**Background**

Hotels send staff up and down all day with small orders: towels, drinks, a late meal. They want an indoor delivery robot that drives itself from the desk to a guest's door with two orders, each in its own lockable bay. It works among guests, on carpet and hard floors, over door sills and ramps. We are a maker of service robots and plan 1,500 a year at a middle price.

**Goals**

- Carry 10 kg in each bay. Each bay takes a box 240 mm wide, 200 mm high and 270 mm deep.
- Drive at 1.2 m/s and, fully loaded, stop within 0.6 m on a dry level floor.
- Climb and descend 7° ramps, stand on them without power, and cross 15 mm sills.
- Run nine hours on a charge, then dock and recharge by itself.
- See people, low objects and stairs in time.
- Open and close the bays by itself, without hurting a hand.
- Let one person wheel it away when its battery is flat.

**Constraints**

- With the bays shut, at most 520 mm wide and 600 mm long. With the hotel's round sign on top, at most 1,450 mm high.
- At most 65 kg empty, so that two people can lift it.
- Nothing may sweep more than 150 mm past the front of the body when a bay opens, because the guest stands there.
- The existing dock has two level contacts, 56 and 88 mm above the floor, and gives 6 A.
- A drink spilt on the top must not reach the electronics.
- The battery comes out at the rear with ordinary hand tools.
- Our moulds open in one straight line, without slides. Holes across that line are drilled afterwards. Final assembly is by hand.

# The design

**What the wheels have to do**

I allow 55 kg for the empty robot, so 75 kg loaded. On 7° the slope pulls with 75 × 9.81 × sin 7° = 90 N, and I add 15 N for rolling. Shared by two 165 mm wheels, that is 105 / 2 × 0.0825 = 4.3 N m each. A bought hub motor gives 5 N m rated and 12 peak, and its 140 rpm makes 1.2 m/s. It needs no gearbox. A 60 mm gear motor on the axle line would span 52 to 112 mm above the floor and cut through the base plate at 95, under the battery.

Each hub carries a 6 N m brake that springs shut without current. The pair holds 2 × 6 / 0.0825 = 145 N, well over the 90 N of the ramp. On the level that is 1.9 m/s², so 0.37 m from full speed, plus 0.12 m if the brakes take 0.1 s. Down a ramp only 55 N is left: 0.98 m from 1.2 m/s, but 0.24 m from 0.6 m/s. So it descends at 0.6 m/s.

**Seven wheels on an uneven floor**

With the drive wheels in the middle the robot turns on the spot, but it needs castors at both ends, and a rigid drive wheel would hang free over a dip. Sprung castors would tilt the laser scanner. I keep the four castors rigid and spring the drive wheels. Each sits on an arm pivoted 110 mm ahead of the axle, with a coil spring straight above. The spring is 89 mm free and 70 fitted at 6.7 N/mm, so 127 N. With about 43 N of wheel, brake, motor and arm, each tyre presses with 170 N. The arm lets the wheel drop 11 mm and rise 15.

The pivot lies only 45 mm above the floor. Each newton of braking then takes 45 / 110 = 0.41 N off the tyre, about 30 N in a full stop. At axle height it would be 54 N. A flat spring-steel bar, 30 × 3 mm, joins the arms and resists roll.

Sills decide the front end. A 75 mm castor meeting a 15 mm edge needs 1.33 times its load as push; a 125 mm wheel needs 0.86. Two 125 mm castors with 30 mm trail would sweep 92 mm about their swivels, and at that distance from the centre line the oval front is only 77 mm ahead of the castor station. An omni wheel does not swivel, so one 125 mm omni wheel fits between the front castors, 33 mm ahead of their contacts. Once it is up on a 15 mm sill, it has lifted the front castors 13.5 mm.

**Doors in a rounded front**

The body is an oval, 460 × 500 mm, so that it turns in a corridor without catching corners. The safety edge, low at the front, reaches 315 mm from the centre, so a turn on the spot needs a clear circle 630 mm across. Its front is an arc of 290 mm radius that runs into one of 170, so a curved door can't slide along itself. A single swinging door would be 392 mm from hinge to edge and would sweep 266 mm past the front. Two leaves per bay have 229 mm each and sweep 103 mm. Open at 105°, they stand about 135 mm out at each side.

Each leaf hangs on a swan-neck hinge of 4 mm steel, whose line lies inside the body. A 28 mm gear motor on that line gives 1.5 N m. The foam seal needs about 0.9 N m of that, and at the free edge the motor can press with only 1.5 / 0.229 = 6.6 N. A slip clutch lets a hand win, and two screw heads stop a leaf that is forced open. A bought solenoid latch with a sprung bolt catches a steel tongue on each leaf. Motors and latches stay on the frame, so no wire crosses a hinge. Folded jambs keep fingers away from the gear.

**Frame and skin**

Hanging the doors on a self-supporting plastic body would make the fit of leaves and latches depend on moulding shrinkage. I use a metal frame instead: a 6 mm steel base plate, an aluminium electronics deck, four pillars, a 4 mm steel body deck, four 20 mm square posts, and an aluminium shelf, top deck and bulkhead. The flat pieces are laser-cut and bent, which needs no tools of our own and suits 1,500 a year. The suspension arms are milled and the pins turned.

The skin is injection-moulded. Thermoforming would be cheaper to tool, but can't form the lugs, bosses and ribs. Shells, rear cover, head cap and door skins are PC-ABS; skirts, collar, liners and inner door panels are ABS. The two shells draw off sideways and meet on the centre line, in line with the leaves. The camera openings straddle that seam, so each half moulds as an open notch. The brow over the cameras would be an undercut there, so it is a piece of its own.

The shells hang from the top deck, and their sills float on pins with 2 mm below. Over 610 mm, 20 K of warming moves plastic against aluminium by 0.6 mm, and 0.1% spread in shrinkage adds another 0.6.

The sloping top holds the touch screen, framed by an acrylic bezel on four magnets. A rubber membrane beneath closes the gap round the screen, and two notches in the front rim drain it outward.

**Seeing, stopping, power**

The scanner looks out through a slot between skirt and collar. One depth camera looks ahead and one up from the skirt. A third, in the brow, sees the floor to 955 × tan 54° = 1.3 m ahead. Four cliff sensors cover creeping and reversing. A rubber safety edge guards feet at low speed. It switches within 5 mm, and a stop from 0.15 m/s then takes 0.1 × 150 + 150² / (2 × 1,900) = 21 mm, or 30 mm down a ramp. An edge 10 mm deep would fall 25 mm short of that and leave the brow to meet a wall first, so this one stands 59 mm out from the body, 36 mm ahead of the brow. On a ramp that leaves 1 mm, so the brakes' 0.1 s has to be measured. Above that speed the cameras and scanner must stop the robot. How hard the edge presses a foot is to be tested. Its ends stand out beside the skirt, and in a turn their backs can swing against a foot there without switching. So the scanner must find no leg beside them before a turn; this too is to be tested. It looks out level, at least 222 mm up, and misses low objects. The floor camera sees at most 18 mm of floor behind these ends, so a low sensor must be added at each. The stop button opens two relays in series, which cut wheels and doors while the computers stay on.

The battery is a bought 25.2 V, 30 Ah pack: 756 Wh, or 84 W over nine hours. Computers, scanner, cameras and lights take about 60 W at their ratings, so some 24 W is left on average. Holding both brakes off takes 2 × 12 = 24 W by itself, so nine hours holds only if the robot stands still for much of the time. Driving without a break takes at least 60 + 24 + 15 × 1.2 = 102 W, so the pack must grow beyond 918 Wh, by as much as the measured motor losses ask; that costs mass and charging time. At 6 A a full charge takes five hours, and longer with the computers on. Two brass bars at the rear meet the dock.

Power climbs one side of the bulkhead and most data the other. The wheel leads leave through the hollow axles and rise through the wheel cut-outs of the base plate.

**Building and servicing**

The chassis is built up on the base plate. The body frame, with door motors, scanner and light ring, is built aside and lowered onto the pillars. Jambs, shelf, top deck and bulkhead follow, then the shells, and each bay gets its liner and leaves. Brow, head, skirts, battery and rear cover come last. The pack comes out after four screws of the rear skirt and two of the bar behind it; no lead goes to that skirt.

A knob at the rear pulls both brakes off by cable. The levers need 25 N each, so I count on 60 N with friction.

**Against the brief**

- Payload: 10 kg on each liner, to be tested. Box: met; the bay narrows to 273 × 244 mm at the back and is 313 mm deep at the box's corners.
- Speed: 1.21 m/s at the motors' rated 140 rpm, with almost nothing spare; to be tested on a low battery. Stop: about 0.5 m by calculation, if the tyres grip with a friction of 73 / (170 − 30) = 0.52; to be tested.
- Ramp: met on torque, for climbing and for holding; grip at the foot of the ramp, where the drive wheels hang lower and press less, is to be tested. It descends at half speed.
- Carpet: not shown; on the ramp the rated torque leaves 2 × 5 / 0.0825 − 90 = 31 N for rolling, which must be measured on carpet.
- Sill: to be tested, at 0.3 m/s. The wheel's 15.3 mm of rise leaves almost nothing spare. The 75 mm rear castors must climb it too; if grip and momentum can't push them up, they must grow.
- Nine hours: missed; driving without a break it runs 756 / 102 = 7.4 hours at most. Normal duty is to be tested.
- Docking: bars at 56 and 88 mm, met. Finding the dock: to be tested.
- Seeing people, objects and stairs: to be tested, once the low sensors are added.
- Hands: 6.6 N at the free edge, but more towards the hinge; to be tested.
- Wheeling away: 60 N at the knob, to be tested.
- Size: met, 466 mm wide, 566 long from safety edge to contact bars, and 1,314 high with the sign.
- Mass: 55 kg estimated, to be weighed.
- Door sweep: met, 103 mm.
- Standing firm among guests: missed, a push of about 75 N at 1 m tips it empty.
- Spills: to be tested.
- Battery removal: met, six M4 screws and a hex key.
- Straight-opening moulds: met; shells open sideways, skirts, rear cover, liners and doors front to back, collar and head cap upward.
- Hand assembly: met, with screws, clips and adhesive; pressed parts go into units built aside.
- Price: not costed; quotes for 1,500 a year are needed before release.

Some weaknesses remain. The robot is tall on a narrow castor base; I estimate that a sideways push of about 75 N at 1 m tips it empty. A leaning guest can push that hard, so castors and drive wheels must stand wider, for which the brief leaves 27 mm at each side; whether ballast must help, at the cost of ramp torque, has to be worked out and tested. The model that follows has neither the wider stance nor the larger battery pack nor the low sensors yet, and all must be settled before its release. The front cliff sensors look down only 45 mm ahead of the castors' contacts, but a stop from 0.3 m/s takes 0.1 × 300 + 300² / (2 × 1,900) = 54 mm. So the controller holds 0.15 m/s whenever the floor camera sees no sound floor; even down a ramp, where 55 N slow 75 kg at 0.73 m/s², that takes 0.1 × 150 + 150² / (2 × 730) = 30 mm. The rear sensors look 72 mm past trailing castors, but 40 mm until these have swung round, so reversing at 0.3 m/s must wait for that. Backing down a ramp, a stop from 0.3 m/s would take 92 mm, so there 0.15 m/s is the limit. Every leaf has its latch, but how hard a locked leaf can be pulled is not rated yet; latch, tongue and hinge must be calculated and pull-tested.

design.py (build123d, millimetres) builds the pieces and their assembly, and ends with product, the parts list, where each made piece names the folder of its shop programs. Its other words: bodies: what moves as one, the first standing still; joins: how the copies of a body hold; joints: a tree, each at 0 in the pose drawn; stops: copies that meet at the end of a range; couples: gears, screws, belts and cables; rolls: how it runs on the floor; springs: their two ends; cables: drawn only; order: each copy with the way it comes from, and how far; show: about six seconds of the product at work; along: threaded on before the wire is fixed; carries: the load of its use; yearly: how many are made in a year; spec: the ratings, loads, sizes and flows of such a product; drives: what moves each axis; tools: tool points with their payload. Part 1 of 4:

FILE: design.py
"""Indoor hotel delivery robot with two bays. The front is -y, the wheel axle lies along x."""

import math
from functools import cache

from build123d import *


# Plan: an oval of arcs, given as (radius, heading at the arc's end) from the front centre round to the side
HALF_LENGTH = 250
FRONT_ARC, CORNER_ARC = (290, 26), (170, 62)
FULL_ARC, WAIST_ARC = (170, 78.5), (90, 86)
SEAM_HEADING = 89  # leaves 1 degree of draft at the side seams
WALL, SEAM, DRAFT = 3, 0.25, 1
CORNER_R, BOSS_R, RIB_R = WALL / 2, 1, 0.6  # inside corners of the mouldings: between walls, at bosses and screw seats, and along ribs and lugs

# Skirt; profiles are (height, inset from the plan, radius of the corner)
SKIRT_FOOT, SLOT_FLOOR, COLLAR_Z, SLOT_END = 25, 215, 256, -30
SKIRT_PROFILE = [(SKIRT_FOOT, 17, 0), (54, 0, 26), (140, 0, 0), (COLLAR_Z - 0.5, 4, 0)]
ARCH_PROFILE = [(SKIRT_FOOT, 10, 0), (46, 0, 20), (200, 0, 0)]
CHAMFER_Z, CHAMFER_IN = 191, 22
CHAMFER_PROFILE = [(CHAMFER_Z - 20, -1, 0), (CHAMFER_Z, 2, 20), (SLOT_FLOOR - 1, CHAMFER_IN - 1, 10), (SLOT_FLOOR + 8, CHAMFER_IN + 44, 0)]
ARCH_R, ARCH_OUT = 106, 2.5
FACET_W, FACET_TILT, FACET_AT = 112, 39, (0, -239.2, 202)
LOWER_WINDOW, UPPER_WINDOW, WINDOW_T = (96, 22), (80, 16), (2, 5)
PANE_SUNK, LOWER_OPENING = 1.2, (88, 15)  # the lower pane's rebate, and the camera's way through the skirt behind it
EDGE_PROFILE, EDGE_HALF = [(37, 13, 0), (40, -53, 4), (48, -59, 6), (72, -59, 6), (76, 2, 0)], 145  # the safety edge stands 36 ahead of the brow: 5 to switch, and the rest for a stop from 0.15 m/s, even down a ramp
PLAQUE, PLAQUE_Z, PLAQUE_OUT = (55, 30), 235, 2  # a raised panel over each arch; it runs out to the seam
LUGS, LUG_W, LUG_T, LUG_FLAT, LUG_RIB = [(160, 160), (70, 212)], 16, 3, 6.5, (1.6, 8)
LUG_SEAT, RIB_DRAFT = 9.5, 0.6  # the shells' lugs are flat only under the heads of their screws
DOCK_PAD, DOCK_Y, DOCK_Z, CONTACT_PLATE = (130, 64, 28), 252, 72, (118, 50)  # the contacts stay on the chassis, in a window of the skirt
DOCK_BRACKET_X, DOCK_BRACKET, DOCK_SCREW_Y = 50, (16, 4), (212, 228)
BAR, BAR_PITCH, BAR_SCREWS, CONTACT_SLEEVE = (110, 12, 5), 32, 56, (8, 4.3, 5)
SERVICE_PANEL, SERVICE_Y, SERVICE_Z = (132, 64), 233, 222  # a flange of the electronics deck, for fan, main switch and dock sensor
DOCK_SENSOR, DOCK_SENSOR_HOLES, DOCK_SENSOR_X = (48, 14, 14), 38, -48
MAIN_SWITCH, MAIN_SWITCH_X, ROCKER_SWING = (22, 28.7, 34), 48, 16
SKIRT_FIX, SKIRT_FIX_Z = (128, 200), (122, 156)  # the rear skirt is the service cover: it is screwed on from behind, and no lead goes to it
FAN, FAN_T, FAN_HOLES, FAN_DUCT = 60, 15, 50, (54, 1.6)
FAN_SLOTS, FAN_SLOT_PITCH = (50, 48, 42, 28), 7  # lengths from the middle outward
NOSE = [(164.5, -25), (164.5, -94), (40, -136)]  # back wall of the scanner slot
NOSE_LEAN = 3  # of the sides of the skirt's opening round it, where steel shuts on steel

# Collar and light ring
RING_Z, BODY_Z, LED_RIB, LED_Z, SPINE = 288, 305, 14, (292, 302), 18
COLLAR_POSTS, COLLAR_POST_L = [(-95, -175), (95, -175), (-187, 60), (187, 60)], 80

# Body shells
SHOULDER_Z, HEAD_Z, SHOULDER_IN, SHELL_WALL = 990, 1006, 22, 3.5
SHELL_LIP = (1004, 19)  # height and inset where the shoulder turns in under the cap, which it clears by 1.8
WAIST_LOW, WAIST_HIGH = (362, 425), (878, 932)
BROW_OUT, BROW_TOP, BROW_TIP, BROW_FOOT, BROW_HALF = 23, 991, 961, 947, (82, 54)
BROW_BLUNT = 0.8  # each end stops at a land, not in a feather edge
UPPER_WINDOW_Z, BROW_WALL, BROW_SCREW_X, BROW_SEAT = 934, 2, 46, -242
FLOOR_CAMERA, FLOOR_CAMERA_AT, FLOOR_TILT = (70, 14, 12.5), (0, -259, 955), 25
FLOOR_WINDOW, FLOOR_WAY, FLOOR_WAY_Z = (70, 15, 3), (76, 20), 963
COVER_EDGE, COVER_FIX, COVER_FIX_Z = 142, (138, 197), (329, 932)
VENT, VENT_PITCH, VENT_Z = (4, 44), 10, (457, 846)
SHELL_LUGS, SHELL_TAB_Z = [(162, -140), (183, -40)], (430, 650, 830)  # the front lug is rooted behind the doorway's corner, clear of the leaf
SILL_PLAY = 2  # shells and rear cover hang from the top deck, this far over the light ring; each sill floats on two pins as far under the body deck
SILL_LUG, SILL_END, SILL_WEB = (128, -175), (40, -234), (1.6, 80)  # the pin near the seam lies under the leaf, and is set flush with the deck

# Doors and bays
DOOR_Z, BAY_PITCH, BAYS = 349, 283, 2
DOOR_EDGE, DOOR_SIDE_GAP, DOOR_GAP, DOOR_CORNER = 154, 2.5, 2, 20
BAND_H, BAND_T, BAND_GAP = 20, 1.5, 0.6
DOOR_T, PANEL_T, PANEL_EDGE, PANEL_Z, PAD_Y, PAD_X = 20, 2.5, 1.5, (2, 278.5), 178, 174
SKIN_SCREWS, SKIN_BOSS = [(62, 256), (62, 45), (128, 256), (128, 45)], 14
HINGE_AT, DOOR_SWING = (192, -124), 105
NECK, NECK_ANGLE, NECK_ROOT, NECK_Z, HINGE_T = (32, 42), 135, (153, PAD_X), (28, 252), 4
DOOR_STOP, PANEL_RIB = (0, -20), (1.7, 1.2)  # a leaf that is forced open meets two screw heads, short of the shell
HINGE_SCREW_X, HINGE_SCREW_Z, PANEL_GATE_Z = 163, (60, 140, 220), 100
PANEL_PEG, PANEL_PEG_Z = 3.5, (80, 200)  # two pegs locate each leaf on its hinge
MOTOR_Z, MOTOR_D, MOTOR_L, MOTOR_PCD, MOTOR_SHAFT = 195, 28, (40, 38, 14), 22, 24
CLUTCH, CLUTCH_Z, CLUTCH_SCREWS = (16, 32), 207, (6, 25)
PIN_D, PIN_L, PIN_FLAT, PIN_NECK, PIN_BUSH = 6, 22, 5.5, (10, 8), (6, 8, 4, 12)
DRIVE_SCREW_Z, PIVOT_SCREW_Z = (214, 228), (54, 70)
HINGE_PLAY, PIVOT_SETTING = 0.5, 4  # the pivot bracket is set in its slots to this end play once the hinge is on
LATCH_AT, LATCH_Z, LATCH_TURN, LATCH, LATCH_THROW = (48, -197), 274, 26, (56, 44, 12), 7
LATCH_HOLES, LATCH_SETTING, TONGUE_W, TONGUE_FOOT, TONGUE_T = [(-20, 24), (20, 24)], 3, 14, 24, 2
LATCH_SLOT, LATCH_FLARE = (26, 7), 1.5
LINER, LINER_R, LINER_BACK, LINER_MOUTH, LINER_DRAFT = (291, 262), 18, 118, 23.5, 1
LINER_SCREWS, LINER_RIM, LINER_PADS = (220, 190), 2.5, (100, -85)
FASCIA_H, FASCIA_NOTCH = 278, (22, 84)  # the liner's rim closes the bay up to the deck above, and is notched for the latches
JAMB_X, JAMB_Y, JAMB_T, JAMB_H, JAMB_SLOT = (147, 195), (-151, -126, -102), 2, (277, 88), 7  # the jambs shut the door gear off from the guest
JAMB_SCREW_Z = (110, 170)
SEAL_W, SEAL_T = 5, 5  # foam against dust and rattle, squeezed 30% with 0.9 N m of the door motor's 1.5

# Head
DISC_AT, DISC_TILT, DISC_R, BEZEL_R, BEZEL_T = (0, -28, 1062), 11, 183, 178, 3
CREASE_Z, CREASE_IN, CREASE_Y, CREASE_TILT = 1016, 35, -9, 1.3
CREASE_ROUND = (0.06, 0.02)  # shares of the faces under and over the crease that its round takes up, about R2 at the sides
CAP_FOOT, SLIT_HALF, SLIT_H = HEAD_Z + 0.6, 135, 3
SCREEN, SCREEN_Y = (217, 136), -7
DISPLAY, VESA = (236, 156, 14), 75  # VESA 75
CAP_SCREWS, BRIDGE_W, BRIDGE_ENDS, BRIDGE_T = (258, 110), 280, (-133, 88), 2
MAGNET, PRY_NOTCH = (8, 8), (16, 5)  # magnets hold the bezel to the heads of the cap screws, and the foot of the sign keeps it captive
MEMBRANE_D, MEMBRANE_T, MEMBRANE_GRIP = 2 * BEZEL_R - 1, 1, 0.6  # stuck over the cap's floor and the display's frame, and stretched round magnets and sign spacer
DRAIN_X, DRAIN_W = 30, 5  # what is spilt under the bezel runs out through two notches in the rim
CONSOLE_W, CONSOLE_AT, CONSOLE_TILT, BUTTON_X = 124, (0, 184, 1056), 55, 40
BUTTON_HOLES = [(0, 22.3), (BUTTON_X, 16.2), (-BUTTON_X, 16.2)]
SIGN_Y, SIGN_D, SIGN_T = 90, 145, 3
FOOT_D, FOOT_H, STALK_D, STALK_RUNS, STALK_BENDS, STALK_R = 44, 10, 8, (44, 50, 13), (7, 18), 24
CLIP_D, CLIP_H, CLIP_GRIP, CLIP_SLOT = 14, 24, 10, 4
STALK_THREAD, SPACER_D, FOOT_LIFT = 39, 20, 0.5  # the foot locks the stalk against a spacer on the bridge, clear of the bezel

# Running gear
WHEEL_D, WHEEL_W, TRACK, AXLE_D, AXLE_FLAT = 165, 45, 380, 16, 7
AXLE_Z = WHEEL_D / 2
ARM_X, ARM_T, ARM_L, PIVOT_Z = 150, 20, 110, 45  # the pivot lies low, so that braking takes little load off the tyre
ARM_DROOP, ARM_BUMP = 5.6, 8.2  # the wheel drops 11 into a dip, and rises 15 onto a sill
ROLL_BAR, ROLL_BAR_Y, ROLL_BAR_SCREWS = (30, 3), -67, 16  # a flat torsion bar from arm to arm, 7 N/mm between the wheels, holds the body upright
ROLL_BAR_R, ROLL_BAR_CHAMFER = 3, 0.3
PIVOT_D, PIVOT_BUSH, FORK, FORK_GAP, FORK_FLOOR = 12, (12, 14, 9, 20), (44, 36, 64), 22.4, 11
FORK_FLANGE, FORK_SCREW_X, FORK_THREAD, DOWEL, DOWEL_X = 70, 16.5, 12, (4, 16), 29
SEAT_Z, SEAT, CAP, CAP_SCREW_Y = 105, (28, 2, 21.2, 6), (54, 10), 15
SPRING_D, SPRING_WIRE, SPRING_COILS, SPRING_FREE = 28, 3.2, 10.5, 89  # 127 N each: 170 N on each tyre, and two fifths of the empty robot on castors and nose wheel
STOP_Y, STOP = 54, (12, 5)
CASTOR_AT = [(117, 137), (80, -158)]  # as far out as skirt, forks and tyres let them swivel
CASTOR_D, CASTOR_W, CASTOR_TRAIL, CASTOR_HOLES, CASTOR_T = 75, 24, 16, 48, 2.5
# An omni wheel needs no room to swivel, so it stands well ahead: it takes the pitch of a stop, and lifts the front castors onto a 15 mm sill.
# Sills are crossed at 0.3 m/s, and a 7 degree ramp is gone down at 0.6 m/s
NOSE_WHEEL, NOSE_WHEEL_Y, NOSE_PIN_D, ROLLER, ROLLERS = (125, 43), -175, 8, (19, 24), 9
CHEEK_GAP, CHEEK_T, CHEEK_W, CHEEK_SCREWS, NOSE_WELL = 44, 4, 36, (82, 18), (48, 118)
# A knob at the rear pulls both brakes off by cable, so that a robot without power can be wheeled away
RELEASE_AT, RELEASE_ARM, RELEASE_SWING, SHEATH_D = (-27.5, -22), 20, 24, 4  # the lever's pin, from the wheel's centre
FREEWHEEL_AT, FREEWHEEL, FREEWHEEL_STROKE, FREEWHEEL_HOLES = (85, 186, 84), (18, 38, 3), 8, [(-17, 19), (-17, 32)]
KNOB_D, KNOB_Y = 22, (56, 66)

# Chassis and frame
PLATE_Z, PLATE_T, BODY_DECK_T, DECK_T, DECK_IN = 95, 6, 4, 3, 6
PLATE_TOP, BODY_DECK_Z, TOP_DECK_Z = PLATE_Z + PLATE_T, DOOR_Z - BODY_DECK_T, DOOR_Z + BAYS * BAY_PITCH
TOWER_X, TOWER_L, TOWER_T, TOWER_TOP, TOWER_FOOT, TOWER_LIP = 128, 180, 4, 183, 104, 166
TOWER_SCREWS, DECK_SCREW_Y = (113, (-72, -40, 40, 72)), 28
POST, PILLAR_Y, POST_X, POST_Y = 20, 78, HINGE_AT[0], (-85, 120)
SHELF_SCREW_Z, BULKHEAD_Z, BULKHEAD_T = 618, (380, 560, 700, 880), 2
SHELF_IN, SHELF_FLANGE_Y = DOOR_T + 2, -140  # the nose ends behind the leaves
BULKHEAD_Y = POST_Y[1] + POST / 2
BATTERY, BATTERY_BAR, BATTERY_BAR_SCREWS, BATTERY_PAD = (160, 230, 72), (216, 24, 4), 200, (100, 20, 3)
CAGE_T, CAGE_PLAY, CAGE_SCREWS = 2, 1, (186, 196)
SCANNER_Y, SCANNER_Z, SCANNER_HOLES, HANGER_SCREWS = -188, (222, 262, 302), 40, (100, 24)
CAMERA, CAMERA_HOLES, BRACKET_W, BRACKET_T = (90, 25, 25), 45, 60, 3
LOWER_CAMERA_IN, UPPER_CAMERA_Y, LOWER_CAMERA_SCREW, UPPER_CAMERA_SCREW = 9, -242.5, (36, -195), (10, -202)
CAMERA_ARCH = 14  # the lower camera's bracket straddles the nose wheel
CLIFF_AT, CLIFF, CLIFF_HOLES, SENSOR_W = [(129, -187, 30), (120, 193, 0)], (40, 14, 12), 32, 24  # one beyond each castor, for creeping at 0.15 m/s and reversing at 0.3 m/s
COMPUTER, COMPUTER_AT, COMPUTER_HOLES = (116, 110, 48), (-68, -18), (100, 126)
DRIVER, DRIVER_AT, DRIVER_HOLES = (96, 136, 32), (72, -7), (70, 148)
POWER_BOARD, POWER_BOARD_AT, BOARD_PADS = (170, 120), (0, 140), [(0, -48), (-14, 44)]  # the pads back the board when a plug is pushed in
DOOR_BOARD, DOOR_BOARD_Z, BOARD_T, BOARD_R, BOARD_EDGE, BOARD_LIFT = (100, 76), 150, 1.6, 3, 5, 8
SPEAKER, SPEAKER_Z, SPEAKER_HOLES = (70, 32, 18), 990, 80
RISER_X, RISER_Y, RISER_CLIP_Z, SOCKET_Y, ANTENNA_AT = 85, 142, (450, 640, 830), 52, (62, -125)
KEEL_CLIP_Y, KEEL_Z = (75, 170), 85  # leads under the base plate run between the rear castors
MOTOR_LEAD_Z, LATCH_LEAD, EDGE_LEAD, EDGE_LEAD_Z = 86, (65, 265), (-45, -229), 50
GROMMET_HOLE, GROMMET_WALL, TRIM_T, WAY_R = 25, 3, 2, 8  # the bore passes a 6-way JST XH plug
RISER_WAY, RISER_WAYS = (50, 22), [(RISER_X, RISER_Y + 4), (-RISER_X, RISER_Y + 4)]
POWER_WAY, POWER_WAYS = (32, 80), [(110, 132), (-110, 132)]
BATTERY_PLUG, EAR_T, SOCKET_H, TERMINAL_T, TERMINAL_L = (4, 163), 2, 3, 0.8, 18.3
STOP_TRAVEL, STOP_DEEP, BUTTON_TRAVEL, BUTTON_DEEP = 5, 47, 2.5, 33
POWER_PLUGS = {"battery": (72, 13), "drive": (60, -48), "doors": (15, -53), "drive bus": (-14, -52), "edge": (-32, -52), "computer bus": (-48, -52), "computer": (-66, -52),
               "dock": (-52, 51), "fan": (-22, 52), "left brake": (-8, 52), "right brake": (6, 52), "release": (22, 52), "stop": (37, 52), "power": (52, 52), "screen": (64, 52),
               "cliff 1": (-58, -36), "cliff 2": (-69, -36), "cliff 3": (-58, -19), "cliff 4": (-69, -19), "freewheel": (3, -37)}
DOOR_PLUGS = {"motor": (43, -14), "latch": (43, 12), "bus in": (18, -31), "bus out": (18, 31), "light": (-18, -31)}

CLEAR = {3: 3.4, 4: 4.5, 5: 5.5, 6: 6.6, 8: 9}  # clearance holes
PITCH = {3: 0.5, 4: 0.7, 5: 0.8, 6: 1, 8: 1.25}
CLINCH = {3: (4.2, 0.9, 6.3, 1.5), 4: (5.4, 0.9, 7.9, 2), 8: (10.5, 1.4, 12.7, 5.5)}  # self-clinching nuts: diameter and length of shank and body
SIDES = (1, -1)
UP = (Align.CENTER, Align.CENTER, Align.MIN)
DOWN = (Align.CENTER, Align.CENTER, Align.MAX)
CUT, KEEP = Mode.SUBTRACT, Mode.INTERSECT


# ---------------------------------------------------------------- Helpers

def sin(a):
    return math.sin(math.radians(a))


def cos(a):
    return math.cos(math.radians(a))


def tan(a):
    return math.tan(math.radians(a))


def grid(w, h, x=0, y=0):
    return [(x + i * w / 2, y + j * h / 2) for i in SIDES for j in SIDES]


def both(points):
    """An outline from its right half."""
    return [*points, *((-x, y) for x, y in reversed(points))]


def facing(y, way):
    """The upright plane at y that looks along way; its sketches are drawn in x and z."""
    return Plane(origin=(0, y, 0), x_dir=(-way, 0, 0), z_dir=(0, way, 0))


def pad(plane, points, size, height, taper=0, radius=0, mode=Mode.ADD):
    """Round (size is a diameter) or rectangular bosses, pockets or holes, grown from a plane."""
    with BuildSketch(plane) as outline:
        with Locations(*points):
            if not isinstance(size, tuple):
                Circle(size / 2)
            elif radius >= min(size) / 2:
                SlotOverall(max(size), min(size), rotation=90 * (size[1] > size[0]))
            elif radius:
                RectangleRounded(*size, radius)
            else:
                Rectangle(*size)
    return extrude(outline.sketch, height, dir=plane.z_dir, taper=taper, mode=mode)


def bore(plane, points, size, depth, radius=0):
    """Holes or windows that run from a plane along its normal."""
    pad(plane, points, size, depth, radius=radius, mode=CUT)


def prism(plane, corners, height, radius=0, mode=Mode.ADD, both_ways=False):
    with BuildSketch(plane) as outline:
        with BuildLine():
            Polyline(*corners, close=True)
        make_face()
        if radius:
            fillet(outline.vertices(), radius)
    return extrude(outline.sketch, height, dir=plane.z_dir, both=both_ways, mode=mode)


def block(x, y, z, mode=Mode.ADD):
    """A box between two values on each axis."""
    with Locations((sum(x) / 2, sum(y) / 2, sum(z) / 2)):
        Box(abs(x[1] - x[0]), abs(y[1] - y[0]), abs(z[1] - z[0]), mode=mode)


def turned(corners, axis=Axis.Z, mode=Mode.ADD):
    """A body of revolution from (radius, place along the axis)."""
    plane = Plane.XZ if axis == Axis.Z else Plane.YX
    with BuildSketch(plane) as outline:
        with BuildLine():
            Polyline(*corners, close=True)
        make_face()
    revolve(outline.sketch, axis, mode=mode)


def folded(plane, path, t, width, mode=Mode.ADD):
    """Sheet of thickness t bent along a middle line, with an inside radius of t, and width across the plane."""
    points = [Vector(*p) for p in path]
    ways = [(b - a).normalized() for a, b in zip(points, points[1:])]
    lefts = [Vector(-w.Y, w.X) for w in ways]
    mitres = [lefts[0], *((a + b) / (1 + a.dot(b)) for a, b in zip(lefts, lefts[1:])), lefts[-1]]
    edges = [[p + m * (s * t / 2) for p, m in zip(points, mitres)] for s in SIDES]
    with BuildSketch(plane) as section:
        with BuildLine():
            Polyline(*edges[0], *edges[1][::-1], close=True)
        make_face()
        for k in range(1, len(ways)):
            inner = ways[k - 1].cross(ways[k]).Z < 0
            for side, r in ((inner, t), (not inner, 2 * t)):
                fillet(section.vertices().sort_by_distance(edges[side][k])[0], r)
    return extrude(section.sketch, width / 2, both=True, mode=mode)


def blend(part, radius, where=lambda middle: True):
    """Rounds the inside corners of the part that is being built, where its faces turn by 15 degrees or more."""
    normals = {}
    for face in part.faces():
        for edge in face.edges():
            if where(edge @ 0.5):
                normals.setdefault(edge, []).append(face.normal_at(edge @ 0.5))
    fillet([edge for edge, n in normals.items() if n[-1].cross(n[0]).dot(edge % 0.5) > sin(15)], radius)


def rotated(point, about, angle):
    x, y = point[0] - about[0], point[1] - about[1]
    return about[0] + x * cos(angle) - y * sin(angle), about[1] + x * sin(angle) + y * cos(angle)


# ---------------------------------------------------------------- The skin

def plan_arcs(waist=0):
    """The front right quarter of the plan: centre, radius and headings of each arc."""
    third = tuple(a + (b - a) * waist for a, b in zip(FULL_ARC, WAIST_ARC))
    x, y, start, arcs = 0, -HALF_LENGTH, 0, []
    for r, end in (FRONT_ARC, CORNER_ARC, third, (None, SEAM_HEADING)):
        r = r or -y / (cos(start) - cos(end))
        cx, cy = x - r * sin(start), y + r * cos(start)
        arcs.append((cx, cy, r, start, end))
        x, y, start = cx + r * sin(end), cy - r * cos(end), end
    return arcs


def plan_points(inset=0, waist=0):
    """Start, middle and end of every arc round the plan."""
    quarter = []
    for cx, cy, r, start, end in plan_arcs(waist):
        r -= inset
        end = math.degrees(math.acos(cy / r)) if end == SEAM_HEADING else end
        start = start or -end
        quarter.append([(cx + r * sin(a), cy - r * cos(a)) for a in (start, (start + end) / 2, end)])
    right = quarter + [[(x, -y) for x, y in arc[::-1]] for arc in quarter[:0:-1]]
    return right + [[(-x, -y) for x, y in arc] for arc in right]


def plan(z, inset=0, waist=0):
    return Wire([Edge.make_three_point_arc(*((x, y, z) for x, y in arc)) for arc in plan_points(inset, waist)])


def reach(x, inset=0):
    """How far the plan reaches forward at x."""
    front, corner = plan_arcs()[:2]
    cx, cy, r = (front if abs(x) < (front[2] - inset) * sin(front[4]) else corner)[:3]
    return math.sqrt((r - inset) ** 2 - (abs(x) - cx) ** 2) - cy


def runs_of(profile, depth=0):
    """The straights and rounds of a profile, moved depth into the material, as rows of (height, inset)."""
    points = [Vector(z, inset) for z, inset, _ in profile]
    ways = [(b - a).normalized() for a, b in zip(points, points[1:])]
    normals = [Vector(-w.Y, w.X) for w in ways]
    at, runs = points[0] + normals[0] * depth, []
    for k in range(1, len(ways)):
        turn = math.degrees(math.asin(ways[k - 1].cross(ways[k]).Z))
        corner = points[k] + (normals[k - 1] + normals[k]).normalized() * (depth / cos(turn / 2))
        r = profile[k][2] and profile[k][2] - math.copysign(1, turn) * depth
        start = corner - ways[k - 1] * (r * tan(abs(turn) / 2))
        runs.append([at, start])
        if r:
            centre = start + normals[k - 1] * math.copysign(r, turn)
            runs.append([centre + (start - centre).rotate(Axis.Z, turn * i / 4) for i in range(5)])
        at = runs[-1][-1]
    runs.append([at, points[-1] + normals[-1] * depth])
    return [[(p.X, p.Y) for p in run] for run in runs]


def stack(*runs):
    """One solid through runs of sections: two sections are joined straight, more by a smooth loft."""
    faces = [Face(runs[0][0]), Face(runs[-1][-1])]
    for run in runs:
        plain = len(run) == 2 and abs(run[0].length - run[1].length) < 1e-6
        lofted = Solid.extrude(Face(run[0]), run[1].center() - run[0].center()) if plain else Solid.make_loft(run, ruled=len(run) == 2)
        faces += [f for f in lofted.faces() if len(f.edges()) == 4]
    return Solid(Shell(faces)).fix()


def oval_body(runs):
    return stack(*([plan(*row) for row in run] for run in runs))


@cache
def column(inset, z0=0, z1=1100):
    return Solid.extrude(Face(plan(z0, inset)), (0, 0, z1 - z0))


@cache
def body_form(depth):
    """The white body, depth under its surface; from the inside it runs out at the foot and the neck."""
    foot = runs_of([(BODY_Z - 2 * bool(depth), 2, 0), (BODY_Z + 14, 0, 0), (WAIST_LOW[0], 0, 0)], depth)
    top = runs_of([(WAIST_HIGH[1], 0, 0), (SHOULDER_Z, 0, 7), (*SHELL_LIP, 0), (SHELL_LIP[0] + 1, SHOULDER_IN + 12, 0)], depth)
    ease = [(k / 6, (1 - cos(30 * k)) / 2) for k in range(7)]
    into = [(WAIST_LOW[0] + (WAIST_LOW[1] - WAIST_LOW[0]) * t, depth, w) for t, w in ease]
    out = [(WAIST_HIGH[0] + (WAIST_HIGH[1] - WAIST_HIGH[0]) * t, depth, 1 - w) for t, w in ease]
    if depth:
        top[-1][-1] = (top[-1][-1][0], SHOULDER_IN + 10)
        top.append([top[-1][-1], (HEAD_Z + 5, SHOULDER_IN + 10)])
    else:
        foot[0][0] = (BODY_Z, 2)
    return oval_body([*foot, into, [into[-1], out[0]], out, *top])


@cache
def brow_form(depth):
    """The wedge over the upper camera, which carries the shoulder's slope on outward."""
    _, cy, r, _, _ = plan_arcs()[0]
    wall, tip, lift = cy - r, cy - r - BROW_OUT + depth, 1.3 * depth
    with BuildPart() as brow:
        with BuildSketch(Plane.YZ) as outline:
            Polygon((tip, BROW_TIP - 4 + depth / 2), (wall + 7, BROW_FOOT - 4 + lift), (wall + 7, BROW_TOP - lift), (tip, BROW_TIP + 4 - depth / 2), align=None)
        upright = Axis((0, cy, 0), (0, 0, 1))
        revolve(outline.sketch.rotate(upright, -30), upright, 60)
        root, end = BROW_HALF[0] - 1.4 * depth, BROW_HALF[1] - 1.4 * depth
        flare = (root - end) / (reach(BROW_HALF[1], -BROW_OUT) - reach(BROW_HALF[0]))
        y = -reach(BROW_HALF[0])
        prism(Plane.XY.offset(BROW_FOOT - 20), both([(root + 15 * flare, y + 15), (root - 45 * flare, y - 45)]), 90, mode=KEEP)
        fillet([e for e in brow.edges() if e.center().Y < y - 8 and math.hypot(e.center().X, e.center().Y - cy) > r + 3], 1.5 * BROW_WALL - depth)
    return brow.part


def doorway(grow):
    """The outline of all four leaves, seen from the side."""
    with BuildSketch(Plane.YZ) as outline:
        with Locations((-DOOR_EDGE + DOOR_SIDE_GAP * (grow > 0) - 100, DOOR_Z + BAYS * BAY_PITCH / 2)):
            RectangleRounded(200, BAYS * BAY_PITCH + 2 * grow, DOOR_CORNER - 3 + grow)
    return outline.sketch


def pilot(plane, points, depth):
    """Cored holes for the 3.5 tapping screws."""
    pad(plane, points, 2.8, depth, taper=0.6, mode=CUT)


def screw_boss(plane, points, height, depth):
    """The plane is the seat of the bosses."""
    pad(plane, points, 7, height, taper=-DRAFT)
    pilot(plane, points, depth)


FLOOR_VIEW = Plane(origin=FLOOR_CAMERA_AT, x_dir=(1, 0, 0), z_dir=(0, -sin(FLOOR_TILT), -cos(FLOOR_TILT)))


def floor_notch():
    """The opening for the floor camera's pane, which runs out to the wall."""
    half, front = FLOOR_WINDOW[0] / 2 + 0.8, FLOOR_CAMERA[1] / 2 + 0.8
    with BuildPart() as notch:
        prism(FLOOR_VIEW, both([(half, front), (half + 0.5, front - 26)]), 8)
    return notch.part


def make_brow():  # a piece of its own, as the shells draw off sideways
    seats, wall = [(s * BROW_SCREW_X, BROW_TIP) for s in SIDES], facing(BROW_SEAT - 2, -1)
    with BuildPart() as brow:
        add(brow_form(0))
        add(brow_form(BROW_WALL), mode=CUT)
        pad(wall, seats, 6.4, BROW_OUT + 1.5, taper=-0.5)
        pilot(wall, seats, BROW_OUT - 0.5)
        add(column(0), mode=CUT)
        block((BROW_BLUNT - BROW_HALF[0], BROW_HALF[0] - BROW_BLUNT), (-300, 0), (0, 1100), KEEP)
        add(floor_notch(), mode=CUT)
    return brow.part


def lug_notch(plane, width):
    bore(Plane(origin=plane.from_local_coords((0, -LUG_T, 0)), x_dir=plane.z_dir, z_dir=plane.y_dir), [(-10, 0)], (20 + width, width), 2 * LUG_T, 5)


def ledge(plane, notch=0):
    """A lug along the plane's z, notched if a screw stands at its origin; flat there, and with draft from there to its tip and to the wall."""
    with BuildPart() as lug:
        pad(-plane.offset(-LUG_SEAT / 2), [(0, 0)], (LUG_W, LUG_T), LUG_FLAT - LUG_SEAT / 2, taper=DRAFT)
        pad(plane.offset(-LUG_SEAT / 2), [(0, 0)], (LUG_W, LUG_T), LUG_SEAT)
        pad(plane.offset(LUG_SEAT / 2), [(0, 0)], (LUG_W, LUG_T), 60, taper=-RIB_DRAFT)
        if notch:
            lug_notch(plane, notch)
    return lug.part


SILL_LUG_Z = BODY_DECK_Z - SILL_PLAY - LUG_T


def sill_web():
    """A level web behind the end of the sill, with draft from its tip to the wall."""
    (x, y), (t, length) = SILL_END, SILL_WEB
    plane = Plane(origin=(x, y, SILL_LUG_Z + LUG_T / 2), x_dir=(0, 1, 0), z_dir=(1, 0, 0))
    with BuildPart() as web:
        pad(plane.offset(-LUG_FLAT), [(-LUG_W / 2, 0)], (2 * LUG_W, t), length, taper=-RIB_DRAFT)
    return web.part


@cache
def shell_moulding():
    with BuildPart() as shell:
        add(body_form(0))
        add(body_form(SHELL_WALL), mode=CUT)
        add(pad(facing(BROW_SEAT, -1), [(0, BROW_TIP)], (2 * BROW_SCREW_X + 16, 12), 6, mode=Mode.PRIVATE) & column(WALL / 2))  # seat of the brow's screw
        block((-300, SEAM / 2), (-300, 300), (0, 1100), CUT)  # the halves meet in line with the leaves
        block((-300, 300), (COVER_EDGE, 300), (0, 1100), CUT)
        extrude(doorway(DOOR_GAP / 2), 300, both=True, mode=CUT)
        bore(facing(-230, -1), [(0, UPPER_WINDOW_Z)], (UPPER_WINDOW[0] + 1, UPPER_WINDOW[1] + 1), 30, 20)
        bore(facing(-230, -1), [(0, BROW_TIP)], (2 * BROW_SCREW_X + 4, 4), 30, 2)
        bore(facing(-230, -1), [(0, FLOOR_WAY_Z)], FLOOR_WAY, 30, 1.5)
        for (x, y), z, notch in ((SILL_LUG, SILL_LUG_Z, 0), *((at, TOP_DECK_Z, CLEAR[4]) for at in SHELL_LUGS)):
            add(ledge(Plane(origin=(x, y, z + LUG_T / 2), x_dir=(0, 1, 0), z_dir=(1, 0, 0)), notch) & body_form(WALL / 2))
        add(sill_web() & body_form(WALL / 2))
        for z in SHELL_TAB_Z:  # their notches are wide, for the shell's shrinkage
            add(ledge(Plane(origin=(POST_X, BULKHEAD_Y + BULKHEAD_T + LUG_T / 2, z), x_dir=(0, 0, 1), z_dir=(1, 0, 0)), CLEAR[6]) & body_form(WALL / 2))
    return shell.part


@cache
def make_right_shell():
    with BuildPart() as shell:
        add(shell_moulding())
        bore(Plane.XY.offset(SILL_LUG_Z), [SILL_LUG, SILL_END], CLEAR[4], LUG_T)
    return shell.part


def mirrored(part):
    with BuildPart() as left:
        add(part.mirror(Plane.YZ))
    return left.part


def make_left_shell():
    return mirrored(make_right_shell())


COVER_SCREWS = [(s * COVER_FIX[0], z) for s in SIDES for z in COVER_FIX_Z]


def cover_holes(y, d, depth, taper=0):
    """The cover hangs on its upper screws; the lower ones stand in slots."""
    pad(facing(y, 1), COVER_SCREWS[1::2], d, depth, taper, mode=CUT)
    pad(facing(y, 1), COVER_SCREWS[::2], (d, d + 2 * SILL_PLAY), depth, taper, d, CUT)


@cache
def cover_form(depth):
    with BuildPart() as form:
        add(body_form(depth))
        cover_holes(COVER_FIX[1] + WALL - depth, 10 + 1.6 * depth, 30, -DRAFT)
    return form.part


def make_rear_cover():
    with BuildPart() as cover:
        add(cover_form(0))
        add(cover_form(WALL), mode=CUT)
        block((-300, 300), (-300, COVER_EDGE + 2 * SEAM), (0, 1100), CUT)
        blend(cover, BOSS_R, lambda p: abs(p.Y - COVER_FIX[1] - WALL) < 0.1)
        blend(cover, CORNER_R, lambda p: p.Z < SHOULDER_Z)
        cover_holes(COVER_FIX[1] - 1, CLEAR[4], 6)
        vents = [(VENT_PITCH * k, z) for z in VENT_Z for k in range(-6, 7)]
        bore(facing(200, 1), vents, VENT, 60, VENT[0] / 2)
    return cover.part


def make_upper_window():
    with BuildPart() as pane:
        pad(Plane.XY, [(0, 0)], UPPER_WINDOW, WINDOW_T[1], radius=8)
    return pane.part


def make_floor_window():
    with BuildPart() as pane:
        pad(Plane.XY, [(0, (FLOOR_CAMERA[1] - FLOOR_WINDOW[1]) / 2)], FLOOR_WINDOW[:2], FLOOR_WINDOW[2], radius=1)
    return pane.part


def make_lower_window():
    with BuildPart() as pane:
        pad(Plane.XY, [(0, 0)], LOWER_WINDOW, WINDOW_T[0], radius=7)
    return pane.part


# ---------------------------------------------------------------- Skirt, collar and light ring

FACET = Plane(origin=FACET_AT, x_dir=(1, 0, 0), z_dir=(0, -cos(FACET_TILT), sin(FACET_TILT)))
PANE_SEAT = FACET.offset(-PANE_SUNK)


@cache
def skirt_form(depth):
    """The black base with the raised arch over each wheel."""
    past = 2 * bool(depth)
    runs, arch = runs_of(SKIRT_PROFILE, depth), runs_of(ARCH_PROFILE, depth - ARCH_OUT)
    for run, more in ((runs[0], 0), (arch[0], 1)):
        (z0, i0), (z1, i1) = run
        z = SKIRT_FOOT - past - more
        run[0] = (z, i0 + (i1 - i0) * (z - z0) / (z1 - z0))
    runs[-1][-1] = (SKIRT_PROFILE[-1][0] + past, runs[-1][-1][1])
    with BuildPart() as form:
        r = ARCH_R - depth
        with Locations((0, 0, AXLE_Z)):
            add(Solid.revolve(Face(Wire.make_polygon([(-240, 0), (240, 0), (240, r - 8), (200, r + 12), (-200, r + 12), (-240, r - 8)])), 360, Axis.X))
        add(oval_body(arch), mode=KEEP)
        block((-300, 300), (-300, 300), (0, SKIRT_FOOT - past), CUT)
        add(oval_body(runs))
    return form.part


@cache
def front_skirt_form(depth):
    """Less the scanner slot, whose floor falls 1 degree to the front."""
    floor = [(y, SLOT_FLOOR - depth + (y + HALF_LENGTH - CHAMFER_IN) * tan(DRAFT)) for y in (-300, 0)]
    with BuildPart() as top:
        add(oval_body(runs_of(CHAMFER_PROFILE, depth)))
        side = [FACET.offset(-depth).from_local_coords((0, v)) for v in (-30, 30)]
        half = FACET_W / 2 - depth
        add(prism(Plane.YZ, [(side[0].Y, side[0].Z), (side[1].Y, side[1].Z), (0, side[1].Z), (0, side[0].Z)], 90, mode=Mode.PRIVATE, both_ways=True)
            & prism(Plane.XY.offset(150), both([(half + 24, -190), (half - 8, -270)]), 100, mode=Mode.PRIVATE))
        prism(Plane.YZ, [*floor, (0, 300), (-300, 300)], 300, mode=CUT, both_ways=True)
    with BuildPart() as slot:
        end = SLOT_END + depth
        prism(Plane.YZ, [(-300, CHAMFER_Z - 12), (end - 66 + depth / 2, CHAMFER_Z - 12), (end, CHAMFER_Z + 54 - depth / 2), (end, 300), (-300, 300)], 300, both_ways=True)
        add(top.part, mode=CUT)
    with BuildPart() as form:
        add(skirt_form(depth))
        add(slot.part, mode=CUT)
    return form.part


SKIRT_LUGS = {way: [(s * x, way * y) for x, y in lugs for s in SIDES] for way, lugs in ((-1, LUGS), (1, LUGS[:1]))}


def lug_section(run):
    """A skirt's lug with a rib along each edge, this far from its screw; the ribs have draft from the tip, the lug from its flat."""
    half, grow = LUG_T / 2 + max(run - LUG_FLAT, 0) * tan(RIB_DRAFT), (run + LUG_FLAT) * tan(RIB_DRAFT)
    outer, inner, crest = LUG_W / 2 + grow, LUG_W / 2 - LUG_RIB[0] - grow, -LUG_RIB[1] - grow
    with BuildSketch() as section:
        Polygon(*both([(inner, -half), (inner, crest), (outer, crest), (outer, half)]), align=None)
        fillet(section.vertices().group_by(Axis.Y)[1], CORNER_R)
    return section.sketch


def skirt_lugs(way):
    """The front ones are screwed under the base plate, the rear ones rest on it; each has two ribs."""
    z = PLATE_Z + PLATE_T / 2 + way * (PLATE_T + LUG_T) / 2
    with BuildPart() as lugs:
        for x, y in SKIRT_LUGS[way]:
            plane = Plane(origin=(x, y, z), x_dir=(1, 0, 0), z_dir=(0, way, 0))
            loft([plane.offset(run) * lug_section(run) for run in (-LUG_FLAT, LUG_FLAT, 60)], ruled=True)
            if way < 0:
                lug_notch(plane, CLEAR[4])
        add(column(WALL / 2), mode=KEEP)
    return lugs.part


def nose_room(more):
    """The opening in the slot's floor that the collar's nose stands in."""
    (x, _), (_, y), (nose_x, nose_y) = NOSE
    with BuildPart() as room:
        prism(Plane.XY.offset(SLOT_FLOOR - 10), both([(x + 1.5 + more + (1.5 - y) * tan(NOSE_LEAN), 0), (x + 1.5 + more, y - 1.5 - more), (nose_x, nose_y - 2 - more)]), 60)
    return room.part


def make_front_skirt():
    with BuildPart() as skirt:
        add(front_skirt_form(0))
        add(front_skirt_form(WALL), mode=CUT)
        blend(skirt, CORNER_R, lambda p: abs(p.X) < FACET_W and p.Y < -FACET_W and front_skirt_form(WALL).distance_to(p) < 0.1)
        block((-300, 300), (-SEAM, 300), (0, 300), CUT)  # the skirt parts over the axle
        add(nose_room(0), mode=CUT)
        blend(skirt, CORNER_R, lambda p: abs(p.X) > FACET_W)
        rise = PANE_SUNK * tan(FACET_TILT)  # the rebate's sides run along the pull, the pane's are square to it
        with BuildSketch(PANE_SEAT):
            with Locations((0, rise / 2)):
                RectangleRounded(LOWER_WINDOW[0] + 0.8, LOWER_WINDOW[1] + 0.8 + rise, 7.4)
        extrude(amount=12, dir=(0, -1, 0), mode=CUT)
        with BuildSketch(PANE_SEAT):
            RectangleRounded(*LOWER_OPENING, 4)
        extrude(amount=2 * WALL, dir=(0, 1, 0), mode=CUT)
        bore(facing(-230, -1), [(EDGE_LEAD[0], EDGE_LEAD_Z)], 10, 30)  # passes the plug of the safety edge
        add(skirt_lugs(-1))
        blend(skirt, RIB_R, lambda p: abs(p.Z - PLATE_Z) < LUG_W)
    return skirt.part


SERVICE_SCREWS = [(s * SKIRT_FIX[0], z) for s in SIDES for z in SKIRT_FIX_Z]


@cache
def rear_skirt_form(depth):
    w, h, deep = DOCK_PAD
    with BuildPart() as form:
        add(skirt_form(depth), rotation=(0, 0, 180))
        pad(facing(DOCK_Y - depth, -1), [(0, DOCK_Z)], (w - 2 * depth, h - 2 * depth), deep, taper=-10, radius=12 - depth)
        pad(facing(SKIRT_FIX[1] + WALL - depth, 1), SERVICE_SCREWS, 10 + 1.6 * depth, 30, taper=-DRAFT, mode=CUT)
        add(pad(facing(0, 1), [(0, PLAQUE_Z)], (600, PLAQUE[1] - 2 * depth), PLAQUE[0] - depth, taper=DRAFT, mode=Mode.PRIVATE)
            & oval_body(runs_of(SKIRT_PROFILE, depth - PLAQUE_OUT)))
    return form.part


def make_rear_skirt():
    inside, (duct, rib) = facing(SERVICE_Y + 1, 1), FAN_DUCT
    with BuildPart() as skirt:
        pad(inside, [(0, SERVICE_Z)], duct + 2 * rib, 16, taper=-0.6)  # leads the fan's air to its slots
        pad(inside, [(0, SERVICE_Z)], duct, 16, taper=0.6, mode=CUT)
        add(oval_body(runs_of(SKIRT_PROFILE, WALL / 2)), mode=KEEP)
        add(rear_skirt_form(0) - rear_skirt_form(WALL))
        block((-300, 300), (-300, SEAM), (0, 300), CUT)
        blend(skirt, RIB_R, lambda p: math.hypot(p.X, p.Z - SERVICE_Z) < duct)
        blend(skirt, BOSS_R, lambda p: abs(p.Y - SKIRT_FIX[1] - WALL) < 0.1)
        blend(skirt, CORNER_R)
        add(skirt_lugs(1))
        blend(skirt, RIB_R)
        for k in range(1 - len(FAN_SLOTS), len(FAN_SLOTS)):
            bore(inside, [(0, SERVICE_Z + k * FAN_SLOT_PITCH)], (FAN_SLOTS[abs(k)], VENT[0]), 20, VENT[0] / 2)
        bore(inside, [(-MAIN_SWITCH_X, SERVICE_Z)], (MAIN_SWITCH[0] + 6, MAIN_SWITCH[1] + 6), 20, 3)
        bore(inside, [(-DOCK_SENSOR_X, SERVICE_Z)], (DOCK_SENSOR[1] + 4, SENSOR_W + 4), 20, 4)
        bore(facing(DOCK_Y - WALL, 1), [(0, DOCK_Z)], (CONTACT_PLATE[0] + 2, CONTACT_PLATE[1] + 2), WALL, 5)
        bore(facing(SKIRT_FIX[1], 1), [(-FREEWHEEL_AT[0], FREEWHEEL_AT[2])], KNOB_D + 3, 60)
        bore(facing(SKIRT_FIX[1] - 1, 1), SERVICE_SCREWS, CLEAR[4], 6)
    return skirt.part


def make_safety_edge():
    with BuildPart() as edge:
        add(oval_body(runs_of(EDGE_PROFILE)))
        add(oval_body(runs_of(SKIRT_PROFILE)), mode=CUT)
        block((-300, 300), (-reach(EDGE_HALF), 400), (0, 100), CUT)
    return edge.part


@cache
def collar_form(depth):
    return oval_body([[(COLLAR_Z + depth, 4 + depth), (RING_Z + depth, 3 + depth)]])


def make_collar():
    floor = COLLAR_Z + WALL
    (x, _), (_, y), (nose_x, nose_y) = NOSE
    with BuildPart() as collar:
        add(collar_form(0))
        add(collar_form(WALL), mode=CUT)
        blend(collar, CORNER_R)
        add(oval_body([[(floor - 1, LED_RIB - 0.4), (BODY_Z - 1, LED_RIB)]]) - oval_body([[(floor - 2, LED_RIB + 1.9), (BODY_Z, LED_RIB + 1.4)]]))  # carries the LED strip
        with BuildSketch(Plane.XY.offset(floor - 1)):
            with BuildLine():
                Polyline(*both(NOSE), close=True)
            make_face()
        extrude(amount=floor - SLOT_FLOOR, dir=(0, 0, -1), taper=0.6)  # back wall of the slot
        with BuildSketch(Plane.XY.offset(floor + 1)):
            Polygon(*both([(x - 2.8, 140), (x - 2.8, y + 2), (nose_x - 0.5, nose_y + 2.8)])[::-1], align=None)
        extrude(amount=floor - SLOT_FLOOR + 4, dir=(0, 0, -1), taper=-0.6, mode=CUT)
        bore(Plane.XY.offset(COLLAR_Z - 1), [(0, 160)], (240, 80), WALL + 2, 15)
        block((-SPINE / 2, SPINE / 2), (nose_y + 2, 202), (COLLAR_Z, floor))  # leads the melt to the rear
        for px, py in COLLAR_POSTS:
            with Locations((px, py, floor - 1)):
                Cone(4.5, 4, BODY_DECK_Z - COLLAR_POST_L - floor + 1, align=UP)
        blend(collar, RIB_R, lambda p: abs(p.Z - floor) < 0.1)
        blend(collar, CORNER_R)
        bore(Plane.XY, COLLAR_POSTS, CLEAR[4], 300)
        bore(Plane.XY, [(0, SCANNER_Y)], 60, 300)
    return collar.part


def make_light_ring():
    with BuildPart() as ring:
        add(oval_body([[(RING_Z, 2.5), (BODY_Z - SILL_PLAY, 2.9)]]))
        add(oval_body([[(RING_Z - 5, 6.6), (RING_Z + 1, 6.3)]]))  # lip inside the collar
        add(oval_body([[(RING_Z - 6, 8.7), (RING_Z + 2.5, 9)], [(RING_Z + 2.5, 9), (RING_Z + 3.5, 5.9)], [(RING_Z + 3.5, 5.9), (BODY_Z, 5.5)]]), mode=CUT)
        block((-300, 300), (-SEAM, 300), (0, 400), CUT)
    return ring.part


def make_led_strip():
    with BuildPart() as strip:
        add(column(LED_RIB - 2, *LED_Z))
        add(oval_body([[(COLLAR_Z + WALL - 1, LED_RIB - 0.4), (BODY_Z - 1, LED_RIB)]]), mode=CUT)
        block((-2, 2), (0, 300), (0, 400), CUT)
    return strip.part


# ---------------------------------------------------------------- Doors; side is 1 for the leaves at +x

def skin_seat(x):
    """Where the head of a door screw bears."""
    return -reach(x, WALL) + SKIN_BOSS


def leaf_outline(side, z0, z1):
    with BuildPart() as outline:
        extrude(doorway(-DOOR_GAP / 2), 300, both=True)
        block((side * DOOR_GAP / 2, side * 300), (-300, 0), (z0, z1), KEEP)
    return outline.part

def door_skin(side, bay):
    z = DOOR_Z + bay * BAY_PITCH
    with BuildPart() as skin:
        add(leaf_outline(side, z + DOOR_GAP / 2, z + BAY_PITCH - DOOR_GAP / 2))
        add(column(0), mode=KEEP)
        add(column(WALL), mode=CUT)
        add(column(-1, z - 1, z + BAND_H + BAND_GAP) - column(BAND_T), mode=CUT)  # with room for the mark of the band's gate
        for k, (x, h) in enumerate(SKIN_SCREWS):
            seat = facing(skin_seat(x) - PANEL_T - TONGUE_T * (k == 0), -1)
            add(pad(seat, [(side * x, z + h)], 7, 20, taper=-DRAFT, mode=Mode.PRIVATE) & column(WALL / 2))
            pilot(seat, [(side * x, z + h)], SKIN_BOSS - PANEL_T - TONGUE_T * (k == 0))
    return skin.part


def door_band(side, bay):
    z = DOOR_Z + bay * BAY_PITCH
    with BuildPart() as band:
        add(leaf_outline(side, z + DOOR_GAP / 2, z + BAND_H))
        add(column(0), mode=KEEP)
        add(column(BAND_T), mode=CUT)
    return band.part


def make_lower_right_door():
    return door_skin(1, 0)


def make_lower_left_door():
    return door_skin(-1, 0)


def make_upper_right_door():
    return door_skin(1, 1)


def make_upper_left_door():
    return door_skin(-1, 1)


def make_lower_right_band():
    return door_band(1, 0)


def make_lower_left_band():
    return door_band(-1, 0)


def make_upper_right_band():
    return door_band(1, 1)


def make_upper_left_band():
    return door_band(-1, 1)


# ---------------------------------------------------------------- Head; the cap's z is square to the screen

DISC = Plane(origin=DISC_AT, x_dir=(1, 0, 0), z_dir=(0, -sin(DISC_TILT), cos(DISC_TILT)))
CONSOLE = Plane(origin=CONSOLE_AT, x_dir=(1, 0, 0), z_dir=(0, sin(CONSOLE_TILT), cos(CONSOLE_TILT)))
ON_CAP = DISC.location.inverse()
CAP_CONSOLE = Plane(ON_CAP * CONSOLE.location)
RECESS = BEZEL_T + MEMBRANE_T
BRIDGE_TOP = -RECESS - DISPLAY[2]


def circle_like_plan(r, z):
    turns = [(math.atan2(a[1], a[0]), math.atan2(c[1], c[0])) for a, _, c in plan_points(HALF_LENGTH - DISC_R)]
    arcs = [(a, a + (b - a) % math.tau / 2, b) for a, b in turns]
    return Wire([Edge.make_three_point_arc(*((r * math.cos(t), r * math.sin(t), z) for t in arc)) for arc in arcs])


def between(first, second, share):
    """The section that lies this share of the way from one section to the next."""
    return Wire([Edge.make_three_point_arc(*((a @ t) * (1 - share) + (b @ t) * share for t in (0, 0.5, 1))) for a, b in zip(first.edges(), second.edges())])


@cache
def cap_crease(depth):
    return ON_CAP * Pos(0, CREASE_Y, CREASE_Z - 0.6 * depth) * Rot(CREASE_TILT, 0, 0) * plan(0, CREASE_IN + depth)


@cache
def cap_form(depth):
    crease = cap_crease(depth)
    if depth:
        runs = [[ON_CAP * plan(HEAD_Z - 1, SHOULDER_IN - 1 + 1.5 * depth), crease], [crease, circle_like_plan(DISC_R + 2.5 - depth, -RECESS / 2 - depth)]]
    else:
        foot, brim, top = ON_CAP * plan(CAP_FOOT, SHOULDER_IN), ON_CAP * plan(HEAD_Z + 2, SHOULDER_IN + 0.6), circle_like_plan(DISC_R, 0)
        below, above = between(crease, brim, CREASE_ROUND[0]), between(crease, top, CREASE_ROUND[1])
        runs = [[foot, brim], [brim, below], [below, between(crease, between(below, above, 0.5), 0.5), above], [above, top]]
    middle = CAP_CONSOLE.origin
    with BuildPart() as console:  # flat for the buttons
        pad(Plane.XY.offset(middle.Z - 54), [(0, middle.Y - 22)], (CONSOLE_W - 2 * depth, 74 - 2 * depth), 80 - depth, taper=3, radius=10 - depth)
        split(bisect_by=CAP_CONSOLE.offset(-depth), keep=Keep.BOTTOM)
        split(bisect_by=Plane(ON_CAP * Plane.XY.offset(HEAD_Z + 3 - depth).location), keep=Keep.TOP)
    with BuildPart() as form:
        add(stack(*runs))
        add(console.part)
        pad(Plane.XY.offset(-RECESS - depth), [(0, 0)], 2 * BEZEL_R + 1 + 0.4 * depth, 10, taper=-30 if depth else -DRAFT, mode=CUT)
        pad(Plane.XY.offset(BRIDGE_TOP + WALL - depth), grid(*CAP_SCREWS), 9.5 + 1.4 * depth, 20, taper=-2, mode=CUT)
    return form.part


def cap_moulding():
    with BuildPart() as cap:
        add(cap_form(0))
        add(cap_form(WALL), mode=CUT)
        blend(cap, RIB_R, lambda p: abs(p.Z + RECESS) < 0.1 and math.hypot(p.X, p.Y) < BEZEL_R + 1)
        blend(cap, BOSS_R, lambda p: math.hypot(p.X, p.Y) < BEZEL_R + WALL)
        blend(cap, CORNER_R, lambda p: cap_crease(WALL).distance_to(p) > 0.1)
        pad(Plane.XY.offset(-RECESS + MEMBRANE_T / 2), [(s * DRAIN_X, -DISC_R) for s in SIDES], (DRAIN_W, 24), 10, taper=-3, mode=CUT)
        bore(Plane.XY.offset(-10), [(0, SCREEN_Y)], (DISPLAY[0] + 3, DISPLAY[1] + 3), 20, 4)
        bore(Plane.XY.offset(-10), [(0, SIGN_Y)], SPACER_D + 2, 20)
        bore(Plane.XY.offset(-30), grid(*CAP_SCREWS), CLEAR[4], 30)
        slit = Plane(ON_CAP * Plane.XY.offset(HEAD_Z - 1).location)
        bore(slit, [(0, -HALF_LENGTH + 30)], (2 * SLIT_HALF, 110), SLIT_H + 1)  # for the speaker
    return cap.part


def make_head_cap():
    with BuildPart() as cap:
        add(cap_moulding())
        for x, d in BUTTON_HOLES:
            bore(CAP_CONSOLE.offset(-6), [(x, 0)], d, 10)
    return cap.part


def make_bezel():
    with BuildPart() as bezel:
        pad(Plane.XY, [(0, 0)], 2 * BEZEL_R, BEZEL_T)
        bore(Plane.XY, [(0, SCREEN_Y)], (SCREEN[0] + 2, SCREEN[1] + 2), BEZEL_T, 2)
        bore(Plane.XY, [(0, SIGN_Y)], SPACER_D + 2, BEZEL_T)
        bore(Plane.XY, [(0, BEZEL_R)], PRY_NOTCH, BEZEL_T, 1)
    return bezel.part


MEMBRANE_HOLES = [((0, SIGN_Y), SPACER_D - MEMBRANE_GRIP), *((at, MAGNET[0] - MEMBRANE_GRIP) for at in grid(*CAP_SCREWS))]
MEMBRANE_WINDOW = (SCREEN[0] + 0.6, SCREEN[1] + 0.6)


def make_head_membrane():
    with BuildPart() as membrane:
        pad(Plane.XY, [(0, 0)], MEMBRANE_D, MEMBRANE_T)
        bore(Plane.XY, [(0, SCREEN_Y)], MEMBRANE_WINDOW, MEMBRANE_T, MEMBRANE_T)
        for at, d in MEMBRANE_HOLES:
            bore(Plane.XY, [at], d, MEMBRANE_T)
    return membrane.part


def make_sign():
    with BuildPart() as sign:
        pad(Plane.XY, [(0, 0)], SIGN_D, SIGN_T)
    return sign.part


STALK_START, SPACER_L = BRIDGE_TOP - 9, FOOT_LIFT - BRIDGE_TOP


def stalk_path():
    """The stalk's middle line in the cap's y and z, its end, and the way it ends."""
    at, lean, edges = Vector(0, SIGN_Y, STALK_START), 0, []
    for run, bend in zip(STALK_RUNS, (*STALK_BENDS, 0)):
        way = Vector(0, sin(lean), cos(lean))
        edges.append(Edge.make_line(at, at + way * run))
        at += way * run
        if bend:
            end = at + Vector(0, cos(lean) - cos(lean + bend), sin(lean + bend) - sin(lean)) * STALK_R
            edges.append(Edge.make_tangent_arc(at, way, end))
            at, lean = end, lean + bend
    return Wire(edges), at, way


def make_sign_stalk():
    with BuildPart() as stalk:
        with BuildSketch(Plane(origin=(0, SIGN_Y, STALK_START))):
            Circle(STALK_D / 2)
        sweep(path=stalk_path()[0])
    return stalk.part


SIGN_FOOT = [(FOOT_D / 2, 0), (FOOT_D / 2, 3), (FOOT_D / 2 - 1, 4), (8, 4), (7, 5), (7, FOOT_H)]


def make_sign_foot():
    with BuildPart() as foot:
        turned([(STALK_D / 2, 0), *SIGN_FOOT, (STALK_D / 2, FOOT_H)])
    return foot.part


def make_sign_spacer():
    with BuildPart() as spacer:
        pad(Plane.XY, [(0, 0)], SPACER_D, SPACER_L)
        bore(Plane.XY, [(0, 0)], CLEAR[8], SPACER_L)
    return spacer.part


def make_sign_clip():
    """z = 0 is the end of the stalk."""
    with BuildPart() as clip:
        top = CLIP_H - CLIP_GRIP
        turned([(STALK_D / 2 + 0.05, -CLIP_GRIP), (CLIP_D / 2 - 1, -CLIP_GRIP), (CLIP_D / 2, 1 - CLIP_GRIP), (CLIP_D / 2, top), (0, top), (0, 0), (STALK_D / 2 + 0.05, 0)])
        block((-10, 10), (-SIGN_T / 2 - 0.05, SIGN_T / 2 + 0.05), (CLIP_SLOT, top), CUT)
    return clip.part


def bridge_height(y):
    return DISC_AT[2] + (y - DISC_AT[1]) * tan(DISC_TILT) + (BRIDGE_TOP - BRIDGE_T / 2) / cos(DISC_TILT)


BRIDGE_SCREWS = [(s * 110, y) for s in SIDES for y in (BRIDGE_ENDS[0] - 14, BRIDGE_ENDS[1] + 14)]


def make_screen_bridge():
    (front, rear), foot, top = BRIDGE_ENDS, TOP_DECK_Z + BRIDGE_T / 2, DISC.offset(BRIDGE_TOP - 5)
    with BuildPart() as bridge:
        folded(Plane.YZ, [(front - 22, foot), (front, foot), (front, bridge_height(front)), (rear, bridge_height(rear)), (rear, foot), (rear + 22, foot)], BRIDGE_T, BRIDGE_W)
        bore(Plane.XY.offset(TOP_DECK_Z), BRIDGE_SCREWS, CLEAR[4], BRIDGE_T)
        bore(top, grid(VESA, VESA, 0, SCREEN_Y), CLEAR[4], 10)  # VESA 75
        bore(top, grid(*CAP_SCREWS), CLINCH[4][0], 10)
        bore(top, [(0, SIGN_Y)], CLINCH[8][0], 10)
        bore(top, [(0, SOCKET_Y)], (224, 18), 10, 5)
        bore(facing(front - 5, 1), [(0, TOP_DECK_Z + 33)], (230, 42), 10, 8)
        bore(facing(rear - 5, 1), [(0, TOP_DECK_Z + 52)], (230, 80), 10, 8)
        bore(facing(front - 5, 1), [(s * SPEAKER_HOLES / 2, SPEAKER_Z) for s in SIDES], CLINCH[3][0], 10)
    return bridge.part


# ---------------------------------------------------------------- Bays and door gear; z = 0 is the foot of a bay

LATCH_PLACE = Pos(*LATCH_AT, LATCH_Z) * Rot(0, 0, LATCH_TURN)


@cache
def panel_form(depth):
    """The inner panel of the leaves at +x, filled out to the skin and beyond."""
    front = facing(-HALF_LENGTH - 5, 1)
    with BuildPart() as form:
        pad(front, [(-100 - PANEL_EDGE, sum(PANEL_Z) / 2)], (200 - 2 * depth, PANEL_Z[1] - PANEL_Z[0] - 2 * depth), HALF_LENGTH + 5 - PAD_Y - depth, taper=DRAFT, radius=5 - depth)
        add(column(DOOR_T - depth, -10, 300), mode=CUT)
        fillet(form.edges().group_by(Axis.Y)[-1].sort_by(Axis.X)[0], 5 - depth)
        fillet(form.edges().group_by(Axis.Y)[-1].filter_by(Axis.X), 1.5 * PANEL_T - depth)  # it runs on all round the back
        for x, z in SKIN_SCREWS:
            pad(facing(skin_seat(x) - depth, 1), [(-x, z)], 9 + 1.8 * depth, 15, taper=-2, mode=CUT)
    return form.part
